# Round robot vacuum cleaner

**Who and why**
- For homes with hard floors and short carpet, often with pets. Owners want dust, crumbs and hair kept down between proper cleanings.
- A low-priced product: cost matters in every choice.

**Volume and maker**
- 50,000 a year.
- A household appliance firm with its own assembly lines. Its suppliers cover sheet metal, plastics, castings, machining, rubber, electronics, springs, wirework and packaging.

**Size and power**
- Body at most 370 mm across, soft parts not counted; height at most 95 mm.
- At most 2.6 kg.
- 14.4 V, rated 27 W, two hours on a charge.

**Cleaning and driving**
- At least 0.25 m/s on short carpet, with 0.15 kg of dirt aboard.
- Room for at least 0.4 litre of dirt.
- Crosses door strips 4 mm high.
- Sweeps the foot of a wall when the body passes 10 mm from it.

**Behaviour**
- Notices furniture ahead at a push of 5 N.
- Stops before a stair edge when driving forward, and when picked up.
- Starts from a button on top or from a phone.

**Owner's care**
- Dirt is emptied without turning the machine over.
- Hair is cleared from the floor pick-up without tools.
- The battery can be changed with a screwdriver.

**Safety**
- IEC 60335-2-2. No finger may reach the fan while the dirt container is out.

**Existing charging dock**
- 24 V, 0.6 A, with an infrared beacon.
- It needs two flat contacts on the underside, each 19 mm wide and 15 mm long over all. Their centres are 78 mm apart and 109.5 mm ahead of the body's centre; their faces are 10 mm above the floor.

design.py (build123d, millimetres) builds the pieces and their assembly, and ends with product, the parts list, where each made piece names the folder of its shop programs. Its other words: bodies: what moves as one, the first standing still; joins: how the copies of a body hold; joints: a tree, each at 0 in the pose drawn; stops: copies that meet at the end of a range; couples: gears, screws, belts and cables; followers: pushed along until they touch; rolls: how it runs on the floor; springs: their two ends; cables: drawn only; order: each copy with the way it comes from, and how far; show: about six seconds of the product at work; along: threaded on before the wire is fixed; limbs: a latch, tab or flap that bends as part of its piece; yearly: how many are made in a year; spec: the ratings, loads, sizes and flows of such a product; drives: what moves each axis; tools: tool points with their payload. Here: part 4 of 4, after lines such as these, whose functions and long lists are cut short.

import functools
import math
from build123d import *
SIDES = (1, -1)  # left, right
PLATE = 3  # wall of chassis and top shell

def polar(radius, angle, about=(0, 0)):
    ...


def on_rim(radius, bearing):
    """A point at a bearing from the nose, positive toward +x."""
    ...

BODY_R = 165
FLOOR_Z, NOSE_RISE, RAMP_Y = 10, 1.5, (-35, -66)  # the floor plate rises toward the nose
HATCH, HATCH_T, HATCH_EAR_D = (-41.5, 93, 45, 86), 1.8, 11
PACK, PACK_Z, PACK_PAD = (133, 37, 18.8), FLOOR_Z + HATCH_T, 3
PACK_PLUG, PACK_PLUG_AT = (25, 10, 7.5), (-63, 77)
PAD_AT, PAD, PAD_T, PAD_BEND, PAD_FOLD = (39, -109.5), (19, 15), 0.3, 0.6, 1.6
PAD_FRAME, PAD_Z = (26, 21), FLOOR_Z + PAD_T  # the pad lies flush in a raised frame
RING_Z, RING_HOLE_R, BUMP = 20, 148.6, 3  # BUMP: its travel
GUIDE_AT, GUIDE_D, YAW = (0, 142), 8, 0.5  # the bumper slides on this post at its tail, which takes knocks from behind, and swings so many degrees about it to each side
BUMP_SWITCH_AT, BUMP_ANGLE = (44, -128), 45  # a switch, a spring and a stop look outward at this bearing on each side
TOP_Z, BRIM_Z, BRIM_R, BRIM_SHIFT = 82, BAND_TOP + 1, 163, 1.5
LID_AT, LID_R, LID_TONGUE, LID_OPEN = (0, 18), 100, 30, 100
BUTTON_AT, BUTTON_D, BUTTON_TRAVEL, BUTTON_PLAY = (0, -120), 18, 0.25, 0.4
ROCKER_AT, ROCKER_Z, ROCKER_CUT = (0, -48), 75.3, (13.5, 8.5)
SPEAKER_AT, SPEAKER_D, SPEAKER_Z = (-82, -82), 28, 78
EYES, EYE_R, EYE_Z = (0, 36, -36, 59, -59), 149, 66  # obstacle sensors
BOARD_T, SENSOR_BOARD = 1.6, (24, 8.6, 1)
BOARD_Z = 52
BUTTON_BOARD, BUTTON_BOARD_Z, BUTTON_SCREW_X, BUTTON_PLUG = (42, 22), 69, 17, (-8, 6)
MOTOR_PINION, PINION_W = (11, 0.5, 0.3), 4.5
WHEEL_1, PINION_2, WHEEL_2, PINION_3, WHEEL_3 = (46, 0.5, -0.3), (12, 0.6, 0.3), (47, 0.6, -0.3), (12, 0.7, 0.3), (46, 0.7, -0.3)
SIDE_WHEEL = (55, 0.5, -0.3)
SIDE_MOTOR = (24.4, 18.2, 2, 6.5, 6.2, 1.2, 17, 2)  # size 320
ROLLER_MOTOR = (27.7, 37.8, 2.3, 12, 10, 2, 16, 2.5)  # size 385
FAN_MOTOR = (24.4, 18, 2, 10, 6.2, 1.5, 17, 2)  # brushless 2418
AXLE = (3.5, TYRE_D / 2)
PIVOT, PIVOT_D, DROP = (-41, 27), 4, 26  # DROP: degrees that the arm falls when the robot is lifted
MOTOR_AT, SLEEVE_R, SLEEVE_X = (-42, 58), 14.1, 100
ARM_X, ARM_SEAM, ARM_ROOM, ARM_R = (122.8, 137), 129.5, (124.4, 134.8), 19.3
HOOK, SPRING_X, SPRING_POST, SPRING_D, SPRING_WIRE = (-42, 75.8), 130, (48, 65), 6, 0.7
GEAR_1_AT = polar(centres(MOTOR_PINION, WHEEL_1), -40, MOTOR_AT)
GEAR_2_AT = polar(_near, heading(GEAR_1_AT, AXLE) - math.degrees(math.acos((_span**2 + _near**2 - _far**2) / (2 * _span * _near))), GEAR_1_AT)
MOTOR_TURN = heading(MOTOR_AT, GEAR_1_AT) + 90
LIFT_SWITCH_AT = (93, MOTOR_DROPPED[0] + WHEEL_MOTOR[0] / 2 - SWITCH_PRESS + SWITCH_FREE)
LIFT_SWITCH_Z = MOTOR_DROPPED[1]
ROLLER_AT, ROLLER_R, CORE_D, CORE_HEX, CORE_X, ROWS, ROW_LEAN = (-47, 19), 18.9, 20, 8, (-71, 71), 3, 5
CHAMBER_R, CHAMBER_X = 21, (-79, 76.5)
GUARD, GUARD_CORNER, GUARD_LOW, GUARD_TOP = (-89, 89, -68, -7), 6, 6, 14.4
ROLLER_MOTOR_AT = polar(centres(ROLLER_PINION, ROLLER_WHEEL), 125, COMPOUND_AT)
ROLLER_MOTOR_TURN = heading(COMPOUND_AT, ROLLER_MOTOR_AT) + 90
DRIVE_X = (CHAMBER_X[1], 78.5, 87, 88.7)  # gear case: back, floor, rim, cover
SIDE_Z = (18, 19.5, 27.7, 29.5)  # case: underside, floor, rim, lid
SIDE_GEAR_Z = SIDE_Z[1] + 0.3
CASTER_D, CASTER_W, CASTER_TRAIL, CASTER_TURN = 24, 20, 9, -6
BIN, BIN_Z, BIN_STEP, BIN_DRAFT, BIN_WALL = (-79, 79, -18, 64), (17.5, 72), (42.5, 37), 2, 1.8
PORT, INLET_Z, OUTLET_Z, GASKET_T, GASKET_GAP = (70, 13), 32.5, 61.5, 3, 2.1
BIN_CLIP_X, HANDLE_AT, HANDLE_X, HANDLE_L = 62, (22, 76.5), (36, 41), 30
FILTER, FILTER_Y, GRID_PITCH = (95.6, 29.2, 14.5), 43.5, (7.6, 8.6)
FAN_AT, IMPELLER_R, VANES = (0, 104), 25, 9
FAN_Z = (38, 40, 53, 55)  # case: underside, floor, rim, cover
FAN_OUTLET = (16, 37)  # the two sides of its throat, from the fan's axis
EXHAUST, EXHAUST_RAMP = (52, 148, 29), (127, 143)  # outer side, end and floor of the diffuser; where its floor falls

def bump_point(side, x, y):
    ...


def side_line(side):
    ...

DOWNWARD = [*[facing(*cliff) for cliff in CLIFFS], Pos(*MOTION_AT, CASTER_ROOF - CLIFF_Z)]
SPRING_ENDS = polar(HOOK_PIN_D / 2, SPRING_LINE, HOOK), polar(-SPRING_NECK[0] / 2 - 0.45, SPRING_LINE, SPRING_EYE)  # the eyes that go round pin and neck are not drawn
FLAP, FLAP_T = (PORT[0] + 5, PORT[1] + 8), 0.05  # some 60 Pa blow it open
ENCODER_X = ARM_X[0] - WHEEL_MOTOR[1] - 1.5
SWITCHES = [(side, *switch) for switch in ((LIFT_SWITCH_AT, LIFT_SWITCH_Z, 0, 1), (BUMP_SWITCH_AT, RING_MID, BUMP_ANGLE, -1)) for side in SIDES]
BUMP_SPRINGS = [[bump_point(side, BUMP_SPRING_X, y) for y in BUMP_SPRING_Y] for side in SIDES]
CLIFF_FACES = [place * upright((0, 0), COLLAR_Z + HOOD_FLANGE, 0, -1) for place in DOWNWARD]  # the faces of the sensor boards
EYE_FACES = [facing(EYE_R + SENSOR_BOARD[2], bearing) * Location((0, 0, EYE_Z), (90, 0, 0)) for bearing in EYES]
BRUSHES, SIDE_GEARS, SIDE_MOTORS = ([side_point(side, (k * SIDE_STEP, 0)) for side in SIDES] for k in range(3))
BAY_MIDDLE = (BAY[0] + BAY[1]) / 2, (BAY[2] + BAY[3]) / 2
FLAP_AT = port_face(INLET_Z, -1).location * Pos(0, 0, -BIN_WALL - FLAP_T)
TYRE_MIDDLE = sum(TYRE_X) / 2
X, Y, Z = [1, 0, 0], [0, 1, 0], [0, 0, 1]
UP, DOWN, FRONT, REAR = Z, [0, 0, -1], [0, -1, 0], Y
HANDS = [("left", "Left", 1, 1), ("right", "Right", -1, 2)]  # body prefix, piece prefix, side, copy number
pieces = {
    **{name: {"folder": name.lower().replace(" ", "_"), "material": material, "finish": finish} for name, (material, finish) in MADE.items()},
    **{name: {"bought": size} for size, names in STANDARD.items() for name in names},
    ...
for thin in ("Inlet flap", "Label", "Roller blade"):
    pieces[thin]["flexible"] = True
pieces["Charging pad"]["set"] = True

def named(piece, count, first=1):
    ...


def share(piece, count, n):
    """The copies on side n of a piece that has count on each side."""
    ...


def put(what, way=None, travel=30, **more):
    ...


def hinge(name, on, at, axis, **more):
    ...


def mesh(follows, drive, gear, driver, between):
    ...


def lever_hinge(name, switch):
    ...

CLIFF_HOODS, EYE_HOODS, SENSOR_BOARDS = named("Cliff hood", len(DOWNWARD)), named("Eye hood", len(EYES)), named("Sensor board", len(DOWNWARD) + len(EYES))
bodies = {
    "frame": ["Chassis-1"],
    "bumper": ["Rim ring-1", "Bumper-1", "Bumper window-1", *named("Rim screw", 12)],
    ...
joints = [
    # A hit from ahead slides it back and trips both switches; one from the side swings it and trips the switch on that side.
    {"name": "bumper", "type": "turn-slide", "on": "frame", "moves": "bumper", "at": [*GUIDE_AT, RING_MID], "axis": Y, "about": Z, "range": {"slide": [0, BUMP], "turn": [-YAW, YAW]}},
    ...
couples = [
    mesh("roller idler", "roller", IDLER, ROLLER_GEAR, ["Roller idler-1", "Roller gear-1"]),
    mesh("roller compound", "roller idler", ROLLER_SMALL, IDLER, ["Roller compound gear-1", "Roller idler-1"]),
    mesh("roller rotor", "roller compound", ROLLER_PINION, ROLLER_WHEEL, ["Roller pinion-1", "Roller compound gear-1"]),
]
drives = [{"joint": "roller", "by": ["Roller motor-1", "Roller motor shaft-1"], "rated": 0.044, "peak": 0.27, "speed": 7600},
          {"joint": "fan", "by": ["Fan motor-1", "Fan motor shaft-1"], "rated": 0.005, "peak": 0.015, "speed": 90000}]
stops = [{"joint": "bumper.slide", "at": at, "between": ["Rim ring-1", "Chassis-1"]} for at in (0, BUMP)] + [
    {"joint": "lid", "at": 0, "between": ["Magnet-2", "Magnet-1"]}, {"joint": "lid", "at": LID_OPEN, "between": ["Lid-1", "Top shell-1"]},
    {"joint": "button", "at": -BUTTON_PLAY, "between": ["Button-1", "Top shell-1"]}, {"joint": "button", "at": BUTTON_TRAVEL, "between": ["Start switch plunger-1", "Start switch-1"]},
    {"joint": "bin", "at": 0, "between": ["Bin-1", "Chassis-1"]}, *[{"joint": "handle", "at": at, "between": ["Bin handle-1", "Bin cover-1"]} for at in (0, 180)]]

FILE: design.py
joins = [
    ["Label-1", "Chassis-1", "glue"], ["Battery pad-1", "Chassis-1", "glue"], ["Bumper window-1", "Bumper-1", "glue"], ["Loudspeaker-1", "Top shell-1", "glue"],
    ["Magnet-1", "Top shell-1", "glue"], ["Magnet-2", "Lid-1", "glue"], ["Power switch-1", "Top shell-1", "snap"], ["Start switch-1", "Button board-1", "solder"],
    *[[hood, "Chassis-1", "glue"] for hood in CLIFF_HOODS], *[[pane, hood, "glue"] for k, hood in enumerate(CLIFF_HOODS, 1) for pane in share("Cliff window", 2, k)],
    *[[board, hood, "glue"] for board, hood in zip(SENSOR_BOARDS, CLIFF_HOODS + EYE_HOODS)], *[[hood, "Top shell-1", "glue"] for hood in EYE_HOODS],
    ["Roller bearing outer-1", "Roller gear case-1", "press"], ["Roller bearing inner-1", "Roller gear-1", "press"],
    ["Roller pinion-1", "Roller motor shaft-1", "press"], ["Roller drive end-1", "Roller core-1", "press"], ["Roller idle end-1", "Roller core-1", "press"],
    ["Roller pin-1", "Roller idle end-1", "press"], ["Roller bush-1", "Bearing cap-1", "press"], ["Roller guard-1", "Chassis-1", "snap"], ["Scraper-1", "Roller guard-1", "press"],
    ["Caster stem-1", "Caster fork-1", "press"], ["Caster axle-1", "Caster fork-1", "snap"], ["Caster clip-1", "Caster stem-1", "snap"],
    *[[strip, "Roller core-1", "press"] for strip in named("Roller blade", ROWS) + named("Bristle row", ROWS)], ["Button-1", "Start switch plunger-1", "press"],
    *[[grommet, "Fan cover-1", "snap"] for grommet in named("Fan grommet", 3)], ["Pleated filter-1", "Filter frame-1", "glue"], ["Filter seal-1", "Filter frame-1", "glue"], ["Battery plug-1", "Chassis-1", "rests"],
    ["Bin cover-1", "Bin-1", "snap"], ["Inlet flap-1", "Bin-1", "glue"], ["Impeller-1", "Fan motor shaft-1", "press"], ["Fan duct-1", "Fan cover-1", "weld"], ["Exhaust foam-1", "Fan case-1", "glue"],
]
followers, springs, wheel_groups, side_groups = [], [], [], []

for hand, Hand, side, n in HANDS:
    arm, wheel, brush = f"{hand} arm", f"{hand} wheel", f"{hand} brush"
    case, cover, housing = (f"{Hand} {piece}-1" for piece in ("arm case", "arm cover", "wheel housing"))
    outboard, inboard = [side, 0, 0], [-side, 0, 0]
    tufts = share("Bristle tuft", 3, n)
    bodies |= {
        arm: [case, cover, *share("Arm screw", 4, n), f"Wheel motor-{n}", f"Wheel encoder-{n}", *share("Wheel motor screw", 2, n), *share("Wheel gear pin", 2, n), f"Axle bush-{n}", f"Cover bush-{n}"],
        wheel: [f"Wheel hub-{n}", f"Tyre-{n}", f"Wheel axle-{n}", f"Axle gear-{n}", f"Wheel screw-{n}"],
        f"{wheel} second gear": [f"Second wheel gear-{n}"], f"{wheel} first gear": [f"First wheel gear-{n}"],
        f"{wheel} rotor": [f"Wheel motor shaft-{n}", f"Motor pinion-{n}", f"Encoder magnet-{n}"],
        brush: [f"Brush hub-{n}", *tufts, f"Brush screw-{n}", f"Side output gear-{n}"],
        f"{brush} gear": [f"Side compound gear-{n}"], f"{brush} rotor": [f"Side motor shaft-{n}", f"Motor pinion-{n + 2}"],
        f"{hand} lift lever": [f"Switch lever-{n}"], f"{hand} bump lever": [f"Switch lever-{n + 2}"],
    }
    joints += [
        hinge(arm, "frame", (side * ARM_SEAM, *PIVOT), [-1, 0, 0], range=[0, DROP], lifted=True, after={brush: 45 if side > 0 else 0}),  # a falling wheel just bends a tuft aside
        hinge(wheel, arm, (side * TYRE_MIDDLE, *AXLE), X), hinge(f"{wheel} second gear", arm, (side * ARM_SEAM, *GEAR_2_AT), X),
        hinge(f"{wheel} first gear", arm, (side * ARM_SEAM, *GEAR_1_AT), X), hinge(f"{wheel} rotor", arm, (side * ARM_X[0], *MOTOR_AT), X),
        hinge(brush, "frame", (*BRUSHES[n - 1], SIDE_GEAR_Z), Z), hinge(f"{brush} gear", "frame", (*SIDE_GEARS[n - 1], SIDE_GEAR_Z), Z),
        hinge(f"{brush} rotor", "frame", (*SIDE_MOTORS[n - 1], SIDE_Z[3]), Z),
        lever_hinge(f"{hand} lift lever", SWITCHES[n - 1]), lever_hinge(f"{hand} bump lever", SWITCHES[n + 1]),
    ]
    couples += [
        mesh(f"{wheel} second gear", wheel, PINION_3, WHEEL_3, [f"Second wheel gear-{n}", f"Axle gear-{n}"]),
        mesh(f"{wheel} first gear", f"{wheel} second gear", PINION_2, WHEEL_2, [f"First wheel gear-{n}", f"Second wheel gear-{n}"]),
        mesh(f"{wheel} rotor", f"{wheel} first gear", MOTOR_PINION, WHEEL_1, [f"Motor pinion-{n}", f"First wheel gear-{n}"]),
        mesh(f"{brush} gear", brush, MOTOR_PINION, SIDE_WHEEL, [f"Side compound gear-{n}", f"Side output gear-{n}"]),
        mesh(f"{brush} rotor", f"{brush} gear", MOTOR_PINION, SIDE_WHEEL, [f"Motor pinion-{n + 2}", f"Side compound gear-{n}"]),
    ]
    drives += [{"joint": wheel, "by": [f"Wheel motor-{n}", f"Wheel motor shaft-{n}"], "rated": 0.115, "peak": 0.8, "speed": 470},
               {"joint": brush, "by": [f"Side motor-{n}", f"Side motor shaft-{n}"], "rated": 0.022, "peak": 0.1, "speed": 840}]
    stops += [{"joint": arm, "at": at, "between": [case, housing]} for at in (0, DROP)]
    followers += [{"joint": f"{hand} lift lever", "between": [f"Switch lever-{n}", f"Wheel motor-{n}"], "toward": -1},
                  {"joint": f"{hand} bump lever", "between": [f"Switch lever-{n + 2}", "Rim ring-1"], "toward": -1}]
    springs += [{"copy": f"Wheel spring-{n}", "from": [arm, [side * SPRING_X, *SPRING_ENDS[0]]], "to": ["frame", [side * SPRING_X, *SPRING_ENDS[1]]]},
                {"copy": f"Bumper spring-{n}", "from": ["bumper", list(BUMP_SPRINGS[n - 1][0])], "to": ["frame", list(BUMP_SPRINGS[n - 1][1])]}]
    joins += [
        [f"Charging pad-{n}", "Chassis-1", "stake"],  # its legs are folded over
        [f"Lid pin-{n}", "Lid-1", "press"], [f"Pivot pin-{n}", housing, "press"], [f"Axle bush-{n}", case, "press"], [f"Cover bush-{n}", cover, "press"], *[[pin, case, "press"] for pin in share("Wheel gear pin", 2, n)],
        [f"Motor pinion-{n}", f"Wheel motor shaft-{n}", "press"], [f"Axle gear-{n}", f"Wheel axle-{n}", "press"], [f"Tyre-{n}", f"Wheel hub-{n}", "press"],  # the tyre is stretched on
        [f"Motor pinion-{n + 2}", f"Side motor shaft-{n}", "press"], [f"Side gear pin-{n}", f"Side gear case-{n}", "press"], *[[f"Brush hub-{n}", tuft, "overmould"] for tuft in tufts],
        [f"Roller gear pin-{n}", "Roller gear case-1", "press"], [f"Guard wire-{n}", "Roller guard-1", "glue"], [f"Handle pin-{n}", "Bin handle-1", "press"], [f"Bin gasket-{n}", "Bin-1", "glue"],
    ]
    wheel_groups += [
        {"group": wheel, "steps": [put(f"Wheel hub-{n}"), put(f"Tyre-{n}", inboard)]},
        {"group": f"{arm} cover", "steps": [put(cover), put(f"Cover bush-{n}", inboard)]},
        {"group": arm, "steps": [
            put(case), put(f"Axle bush-{n}", outboard), put([f"Wheel motor-{n}", f"Wheel motor shaft-{n}", f"Wheel encoder-{n}", f"Encoder magnet-{n}"], inboard, 45),
            put(share("Wheel motor screw", 2, n), outboard), put(f"Motor pinion-{n}", outboard), put(share("Wheel gear pin", 2, n), outboard),  # the shaft's tail is backed while a pinion is pressed on
            put([f"First wheel gear-{n}", f"Axle gear-{n}"], outboard), put(f"Wheel axle-{n}", outboard, 35), put(f"Second wheel gear-{n}", outboard),
            put(f"@{arm} cover", outboard), put(share("Arm screw", 4, n), outboard), put(f"@{wheel}", inboard, 45), put(f"Wheel screw-{n}", inboard)]},
        {"group": f"{wheel} module", "steps": [
            put(housing), put(f"@{arm}", FRONT, 100), put(f"Pivot pin-{n}", outboard, 50), put([f"Microswitch-{n}", f"Switch lever-{n}"], UP), put(f"Switch screw-{n}", UP),
            put(f"Wheel spring-{n}", UP), put(f"Spring washer-{n}", UP), put(f"Spring screw-{n}", UP)]},
    ]
    side_groups += [
        {"group": f"{brush} motor", "steps": [put(f"Side gear lid-{n}"), put([f"Side motor-{n}", f"Side motor shaft-{n}"], UP), put(share("Side motor screw", 2, n), DOWN), put(f"Motor pinion-{n + 2}", DOWN)]},
        {"group": f"{brush} gearbox", "steps": [put(f"Side gear case-{n}"), put([f"Side gear pin-{n}", f"Side output gear-{n}"], UP), put(f"Side compound gear-{n}", UP), put(f"@{brush} motor", UP)]},
        {"group": brush, "steps": [put(tufts), put(f"Brush hub-{n}", UP)]},
    ]

order = [
    *wheel_groups, *side_groups,
    {"group": "bumper", "steps": [put("Bumper-1"), put("Bumper window-1", UP), put("Rim ring-1", DOWN), put(named("Rim screw", 12), DOWN)]},
    {"group": "caster roller", "steps": [put("Caster roller-1"), put("Caster axle-1", [*polar(1, CASTER_TURN), 0], 35)]},
    {"group": "caster", "steps": [put("Caster fork-1"), put("Caster stem-1", UP), put("@caster roller", DOWN)]},
    *[{"group": f"cliff sensor {k}", "steps": [put(hood), put(share("Cliff window", 2, k), DOWN), put(f"Sensor board-{k}", UP)]} for k, hood in enumerate(CLIFF_HOODS, 1)],
    *[{"group": f"eye {k}", "steps": [put(hood), put(f"Sensor board-{k + len(DOWNWARD)}", [*on_rim(-1, EYES[k - 1]), 0])]} for k, hood in enumerate(EYE_HOODS, 1)],
    {"group": "roller drive", "steps": [
        put("Roller housing-1"), put("Roller gear case-1", X), put(named("Roller drive screw", 2), X), put(["Roller bearing outer-1", "Roller bearing inner-1"], X),
        put(["Roller motor-1", "Roller motor shaft-1"], [-1, 0, 0], 15),
        put(named("Roller motor screw", 2), X), put(["Roller pinion-1", *named("Roller gear pin", 2), "Roller gear-1"], X), put("Roller idler-1", X), put("Roller compound gear-1", X),
        put("Roller gear cover-1", X), put(named("Roller drive screw", 2, 3), X)]},
    {"group": "fan cover", "steps": [put("Fan cover-1"), put("Fan duct-1", UP), put(named("Fan grommet", 3), DOWN), put(named("Fan spacer", 3), DOWN)]},
    {"group": "fan", "steps": [
        put("Fan case-1"), put(["Fan motor-1", "Fan motor shaft-1"], DOWN), put(named("Fan motor screw", 2), UP), put(["Impeller-1", "Exhaust foam-1"], UP),
        put("@fan cover", UP), put(named("Fan cover screw", 3), UP)]},
    {"group": "lid", "steps": [put("Lid-1"), put("Magnet-2", DOWN)]},
    {"group": "button board", "steps": [put("Button board-1"), put(["Start switch-1", "Start switch plunger-1"], UP), put("Button-1", UP)]},
    {"group": "top", "steps": [
        put("Top shell-1"), put("Magnet-1", UP), put(["Power switch-1", "Power rocker-1"], UP), put("@lid", UP), put("Lid pin-1", X, 17), put("Lid pin-2", [-1, 0, 0], 17),
        put("Loudspeaker-1", DOWN, 70), *[put(f"@eye {k}", DOWN, 60) for k in range(1, len(EYES) + 1)], put("@button board", DOWN, 70), put(named("Button board screw", 2), DOWN)]},
    {"group": "bearing cap", "steps": [put("Bearing cap-1"), put("Roller bush-1", X)]},
    {"group": "roller", "steps": [
        put("Roller core-1"), put(named("Roller blade", ROWS), X, 150), put(named("Bristle row", ROWS), X, 150), put("Roller drive end-1", X),
        put("Roller idle end-1", [-1, 0, 0]), put("Roller pin-1", [-1, 0, 0]), put("@bearing cap", [-1, 0, 0])]},
    {"group": "guard", "steps": [put("Roller guard-1"), put(named("Guard wire", 2), DOWN), put("Scraper-1", DOWN)]},
    {"group": "filter", "steps": [put("Filter frame-1"), put("Filter foam-1", REAR), put("Pleated filter-1", REAR), put("Filter seal-1", in_place="wound")]},
    {"group": "bin cover", "steps": [put("Bin cover-1"), put("Bin handle-1", UP), put("Handle pin-1", X), put("Handle pin-2", [-1, 0, 0])]},
    {"group": "bin", "steps": [put("Bin-1"), put("Bin gasket-1", FRONT), put("Bin gasket-2", REAR), put("Inlet flap-1", path=[[0, 10, 0], [0, 0, 60]]), put("@filter", UP, 40), put("@bin cover", UP)]},
    put("Chassis-1"), put(named("Charging pad", 2), DOWN), put("@caster", DOWN, 50), put("Caster clip-1", [-1, 0, 0], 10),
    put("@bumper", UP, 70), put(named("Bumper spring", 2), UP, 60), put(["Microswitch-3", "Switch lever-3"], UP, 60), put(["Microswitch-4", "Switch lever-4"], UP, 60),
    put(named("Switch screw", 2, 3), UP, 60), put("Battery plug-1", UP, 60),
    *[put(f"@cliff sensor {k}", UP, 65) for k in range(1, len(DOWNWARD) + 1)],
    put("@left brush gearbox", UP, 70), put("@right brush gearbox", UP, 70), put(named("Side gear screw", 6), UP, 60),
    put("@roller drive", UP, 75), put(named("Roller housing screw", 4), UP, 60),
    put("@left wheel module", UP, 80), put("@right wheel module", UP, 80), put(named("Wheel housing screw", 6), UP, 65),
    put("@fan", UP, 65), put(named("Fan washer", 3), UP), put(named("Fan mount screw", 3), UP, 35), put("Main board-1", UP), put(named("Main board screw", 6), UP, 35),
    put("@bin", UP, 65), put("@top", UP, 65), put(named("Shell screw", 6), DOWN, 75),  # the top's four leads are plugged in while it is held 100 above
    put("Battery pad-1", DOWN), put("Battery pack-1", DOWN),
    put("Battery hatch-1", turn={"at": [0, HATCH[2], FLOOR_Z + HATCH_T], "axis": [-1, 0, 0], "angle": 20}, path=[[0, 2.6, -0.95], [0, 0, -20]]), put(named("Hatch screw", 2), DOWN),
    put("@roller", path=[[-5.3, 0, 0], [0, 0, -45]]),
    put("@guard", turn={"at": [0, GUARD[2], GUARD_TOP - 1.55], "axis": [-1, 0, 0], "angle": 25}, path=[[0, 2.7, -1.25], [0, 0, -25]]),
    put("@left brush", DOWN), put("@right brush", DOWN), put(named("Brush screw", 2), DOWN), put("Label-1", DOWN),
]

# Keyed sockets on the main board: place, direction of the row, poles, pitch (JST PH 2, XH 2.5, VH 3.96).
SOCKETS = {
    "battery": ((-38, -61), 0, 3, 3.96), "speaker": ((-26.5, -60.5), 0, 2, 2), "fan": ((-15.5, -60.5), 0, 4, 2), "power switch": ((-3.5, -61), 0, 2, 3.96),
    "left wheel": ((11.2, -60.5), 0, 8, 2), "right wheel": ((-50.5, -77), 90, 8, 2), "roller": ((25.5, -77), 90, 2, 2.5),
    "left brush": ((50.5, -107), 90, 2, 2), "right brush": ((-50.5, -107), 90, 2, 2), "left sensors": ((38, -121), 44, 5, 2), "right sensors": ((-38, -121), -44, 5, 2),
    "dock pads": ((0, -130.5), 0, 3, 2.5), "front sensors": ((0, -122.5), 0, 5, 2), "button": ((-37, -107), 90, 5, 2),  # the dock's 24 V plug, its middle pole empty, fits no other socket
    "eyes": ((-43.5, -96), 90, 9, 2),  # the ninth pole, a second ground, makes this plug too wide for the wheels' sockets
}
SOCKET_TOP = BOARD_Z + BOARD_T + 6
SENSOR_PLUG = (4.6, 1.5)  # the end of a sensor board's side-entry plug (JST SH), from the board's middle and off its back


def lead(socket, d, finish, terminals, way, *through, pins=(1, 2), body="frame"):
    """A core from each terminal of a part, side by side through points on the frame and down to its pin in a socket; the second is the black return."""
    place, row, count, pitch = SOCKETS[socket]
    cores = []
    for k, (start, pin) in enumerate(zip(terminals, pins)):
        aside = Vector(d, d, d) * 0.7 * (k - (len(terminals) - 1) / 2)
        points = [Vector(start), *[Vector(at) + aside for at in through], Vector(*polar(pitch * (pin - (count + 1) / 2), row, place), SOCKET_TOP)]
        ways = [way, *[(b - a).normalized() for a, b in zip(points, points[2:])], DOWN]
        cores.append({"d": d, "finish": DARK if k else finish, "through": [["frame" if j else body, list(at), list(to)] for j, (at, to) in enumerate(zip(points, ways))]})
    return cores


def poles(at, step):
    return [Vector(at) + Vector(step) * way for way in SIDES]


def sensor_plug(face):
    """The terminals of a sensor board, and the way that its leads take along its back."""
    along, off = SENSOR_PLUG
    return [(face * Pos(along, way, -SENSOR_BOARD[2] - off)).position for way in SIDES], list(face.x_axis.direction)


def cliff_plug(face):
    """The same for a cliff sensor, with the bend in which its leads rise."""
    return *sensor_plug(face), *[(face * Pos(along, 0, -off)).position for along, off in ((10, 7), (8, 17))]


def service_loop(z):
    """Each lead of the top shell has over 130 of slack, laid in the free corner beside the main board."""
    return [(x, y, z) for x, y in ((-64, -92), (-96, -94), (-113, -80), (-98, -66), (-64, -68))]


# Rails: pack 14.4 V (16.8 charged), 1.9 A rated, through fuse F1 and the rocker switch, which cuts every drive; dock 24 V 0.6 A to the charger U6;
#   3.3 V 0.5 A from the step-down converter U5, for the controller U1, the radio U2, sensors and encoders. Pack and dock each feed U5 through a diode, so a flat pack still charges.
# Wheel motors (0.3 A, limited to 1 A): H-bridges U3 and U4, with encoder and lift switch on "left wheel" and "right wheel". The controller ramps them over 0.5 s, which keeps the nose down, and brakes harder only at an edge.
# Roller motor (0.8 A, cut off at 2 A): Q1 on "roller". Fan (0.75 A): its own driver on "fan".
# Side motors (0.1 A): Q2 on "left brush" and "right brush", whose poles are crossed, so that the brushes turn in opposite senses and both sweep inward.
# Cliff sensors, bumper switches and the caster's motion sensor: inputs of U1 on the three "sensors" sockets. Obstacle sensors: "eyes". All emitters: Q3.
# Start button and lamps: "button". Loudspeaker: Q4 on "speaker".
# The 12 V motors are pulsed to that voltage. Of each lead only the live core and the return are drawn, and the signal cores run with them
RED, DARK, YELLOW, BLUE = "red plastic", "black plastic", "yellow plastic", "blue plastic"
ENCODER_PLUG = polar(8.6, MOTOR_TURN - 90, MOTOR_AT)
PLUG_ENDS, PLUG_Z = [PACK_PLUG_AT[0] + way * PACK_PLUG[0] / 2 for way in SIDES], FLOOR_Z + PLATE + 5.5
cables = [
    *[{"d": 1.6, "finish": finish, "through": [["frame", [BAY_MIDDLE[0] - PACK[0] / 2, y, PACK_Z + 7], [-1, 0, 0]], ["frame", [PLUG_ENDS[0], y, PLUG_Z], [-1, 0, 0]]]}
      for finish, y in ((RED, PACK_PLUG_AT[1] - 3), (DARK, PACK_PLUG_AT[1] + 3))],
    *lead("battery", 1.6, RED, poles((PLUG_ENDS[1], PACK_PLUG_AT[1], PLUG_Z), (0, -3, 0)), [-1, 0, 0],  # its loop lets the plug come out through the hatch
          (-88, 79, 22), (-100, 92, 28), (-90, 102, 36), (-84, 84, 41), (-84, 50, 41), (-84, -22, 41), (-76, -37, 50), (-52, -50, 69), pins=(1, 3)),
    *lead("fan", 1.2, BLUE, poles((0, FAN_AT[1] - 1.2, FAN_Z[0] - FAN_MOTOR[1] - 1.5), (-8, 0, 0)), FRONT,
          (-18, 98, 19), (-52, 99, 22), (-80, 80, 31), (-84, 55, 35), (-84, -24, 36), (-78, -34, 46), (-55, -36, 54), (-24, -48, 65)),
    *lead("power switch", 1.6, RED, poles((ROCKER_AT[0] + 2.5, ROCKER_AT[1] - 1.4, ROCKER_Z - 14), (-2.5, 0, 0)), FRONT, (-8, -54, 68), (-44, -86, 69), *service_loop(55), (-44, -70, 69), (-10, -67, 68)),
    *lead("speaker", 1, RED, poles((SPEAKER_AT[0] + 9, SPEAKER_AT[1], SPEAKER_Z - 3.1), (0, -2, 0)), DOWN, (-62, -84, 64), *service_loop(58.5)[1:], (-48, -68, 70), (-32, -64, 69)),
    *lead("button", 1, YELLOW, poles((BUTTON_PLUG[0], BUTTON_AT[1] + BUTTON_PLUG[1], BUTTON_BOARD_Z), (-1, 0, 0)), DOWN, (-16, -112, 63), (-48, -98, 68), *service_loop(61), (-48, -84, 70), (-40, -100, 68)),
    *lead("roller", 1.3, RED, poles((DRIVE_X[0] - ROLLER_MOTOR[1] - 2.5, *ROLLER_MOTOR_AT), (0, *polar(9.1, ROLLER_MOTOR_TURN))), UP, (32, -77, 68.5)),
    *lead("front sensors", 1, YELLOW, *cliff_plug(CLIFF_FACES[0]), (0, -140, 55), (0, -131, 65.5), pins=(1, 3)),
    *lead("front sensors", 1, BLUE, *sensor_plug(CLIFF_FACES[3]), (16, -106, 47), (11, -116, 47), (6, -128, 47), (5, -139, 52), (3, -132, 66), pins=(1, 3)),
]
EYE_WAYS = [[(13, -142, 71), (7, -133, 74), (-36, -124, 71)], [(93, -108, 65), (84, -103, 64), (60, -110, 70.5), (30, -106, 70.5), (-30, -106, 70.5), (-42, -104, 70.5)], [(-74, -122, 67), (-72, -112, 68)],
            [(128, -61, 67), (117, -62, 65), (100, -90, 70), (55, -103, 73), (30, -106, 73), (-30, -106, 73), (-44, -104, 72)], [(-118, -85, 65), (-112, -88, 66), (-84, -106, 67)]]
for k, (face, way) in enumerate(zip(EYE_FACES, EYE_WAYS)):
    cables += lead("eyes", 1, BLUE, *sensor_plug(face), *way, *service_loop(63.5 + 1.5 * k), (-46, -80, 70), pins=(1, 3))
for hand, Hand, side, n in HANDS:
    s = lambda x, y, z: (side * x, y, z)
    last = (20, -54, 66) if side > 0 else (-58, -68, 66)
    slack = s(77, -33, 56), s(65, -36, 69), s(57, -49, 52)  # this bow pays out as the arm drops
    cables += [
        *lead(f"{hand} wheel", 1.3, RED, poles(s(ENCODER_X - 4.2, *ENCODER_PLUG), (0, *polar(4, MOTOR_TURN))), [-side, 0, 0], *slack, last, body=f"{hand} arm"),
        *lead(f"{hand} wheel", 1, BLUE, poles(s(LIFT_SWITCH_AT[0] + 2.5, LIFT_SWITCH_AT[1] + 5, LIFT_SWITCH_Z), (-2.5, 0, 0)), REAR, s(90, 2, 62), s(84.6, -6, 70), s(83.5, -22, 72), s(66, -42, 72), last, pins=(7, 8)),
        *lead(f"{hand} brush", 1, RED, poles((*SIDE_MOTORS[n - 1], SIDE_Z[3] + SIDE_MOTOR[1] + 3), (*polar(8, side_line(side) + 90), 0)), UP, s(60, -107, 65)),
        *lead(f"{hand} sensors", 1, YELLOW, *cliff_plug(CLIFF_FACES[n]), s(122, -80, 46), s(88, -112, 60), s(62, -114, 69), s(45, -117, 68), pins=(1, 3)),
        *lead(f"{hand} sensors", 1, BLUE, [bump_point(side, x, 5) for x in (5, 0)], [*on_rim(-1, side * BUMP_ANGLE), 0], s(40, -119, 29), s(46, -129, 46), s(45, -128, 62), pins=(5, 3)),
        *lead("dock pads", 1.2, RED if side > 0 else DARK, [s(PAD_AT[0], PAD_AT[1] - 5.5, PAD_Z + PLATE + PAD_T)], UP, s(32, -118, 36), s(20, -137, 46), s(6, -138.5, 60), pins=[2 * n - 1]),
    ]

product = {
    "name": "Robot vacuum cleaner", "yearly": 50000,
    "pieces": pieces, "bodies": bodies, "joins": joins, "joints": joints, "stops": stops, "couples": couples, "followers": followers, "springs": springs,
    "limbs": [{"name": "flap", "of": "Inlet flap-1", "box": [[-FLAP[0], -FLAP[1], -1], [FLAP[0], PORT[1] / 2 + 2, 1]], "at": list((FLAP_AT * Pos(0, PORT[1] / 2 + 2, 0)).position), "axis": X, "range": [0, 60]}],
    "drives": drives, "cables": cables, "order": order,
    "rolls": {"along": FRONT, "wheels": [["left wheel", "Tyre-1"], ["right wheel", "Tyre-2"], ["caster roller", "Caster roller-1"]]},
    "tools": [{"on": "Bin-1", "at": [0, HANDLE_AT[0], BIN_STEP[1]], "payload_kg": 0.15}],
    "show": [
        {"move": {"roll": 300, "roller": 2700, "left brush": -450, "right brush": 450, "fan": 3600}, "seconds": 2.5, "steady": True},
        {"move": {"bumper.slide": BUMP}, "seconds": 0.3},
        {"move": {"bumper.slide": 0, "roll": 200, "caster": 180, "roller": 3780, "left brush": -630, "right brush": 630, "fan": 5040}, "seconds": 1, "steady": True},
        {"move": {"bumper.turn": YAW}, "seconds": 0.2}, {"move": {"bumper.turn": 0}, "seconds": 0.2},
        {"move": {"lid": LID_OPEN}, "seconds": 0.9}, {"move": {"handle": 90}, "seconds": 0.5}, {"move": {"bin": 65}, "seconds": 1},
    ],
    "spec": {"size": [2 * BODY_R, None, TOP_Z], "grams": 2300, "volts": 14.4, "watts": 27, "run_hours": 2,
             "flows": [{"of": "air", "in": [0, ROLLER_AT[0] + CHAMBER_R + 1, INLET_Z], "out": [0, HANDLE_AT[0], INLET_Z], "open": {"flap": 60}, "bore": 8},  # roller to bin, then filter to exhaust
                       {"of": "air", "in": [0, FILTER_Y + FILTER[2] + 2, OUTLET_Z], "out": [(FAN_OUTLET[0] + EXHAUST[0]) / 2, EXHAUST[1] - 9, (FAN_Z[1] + FAN_Z[2]) / 2], "bore": 4}]},
}
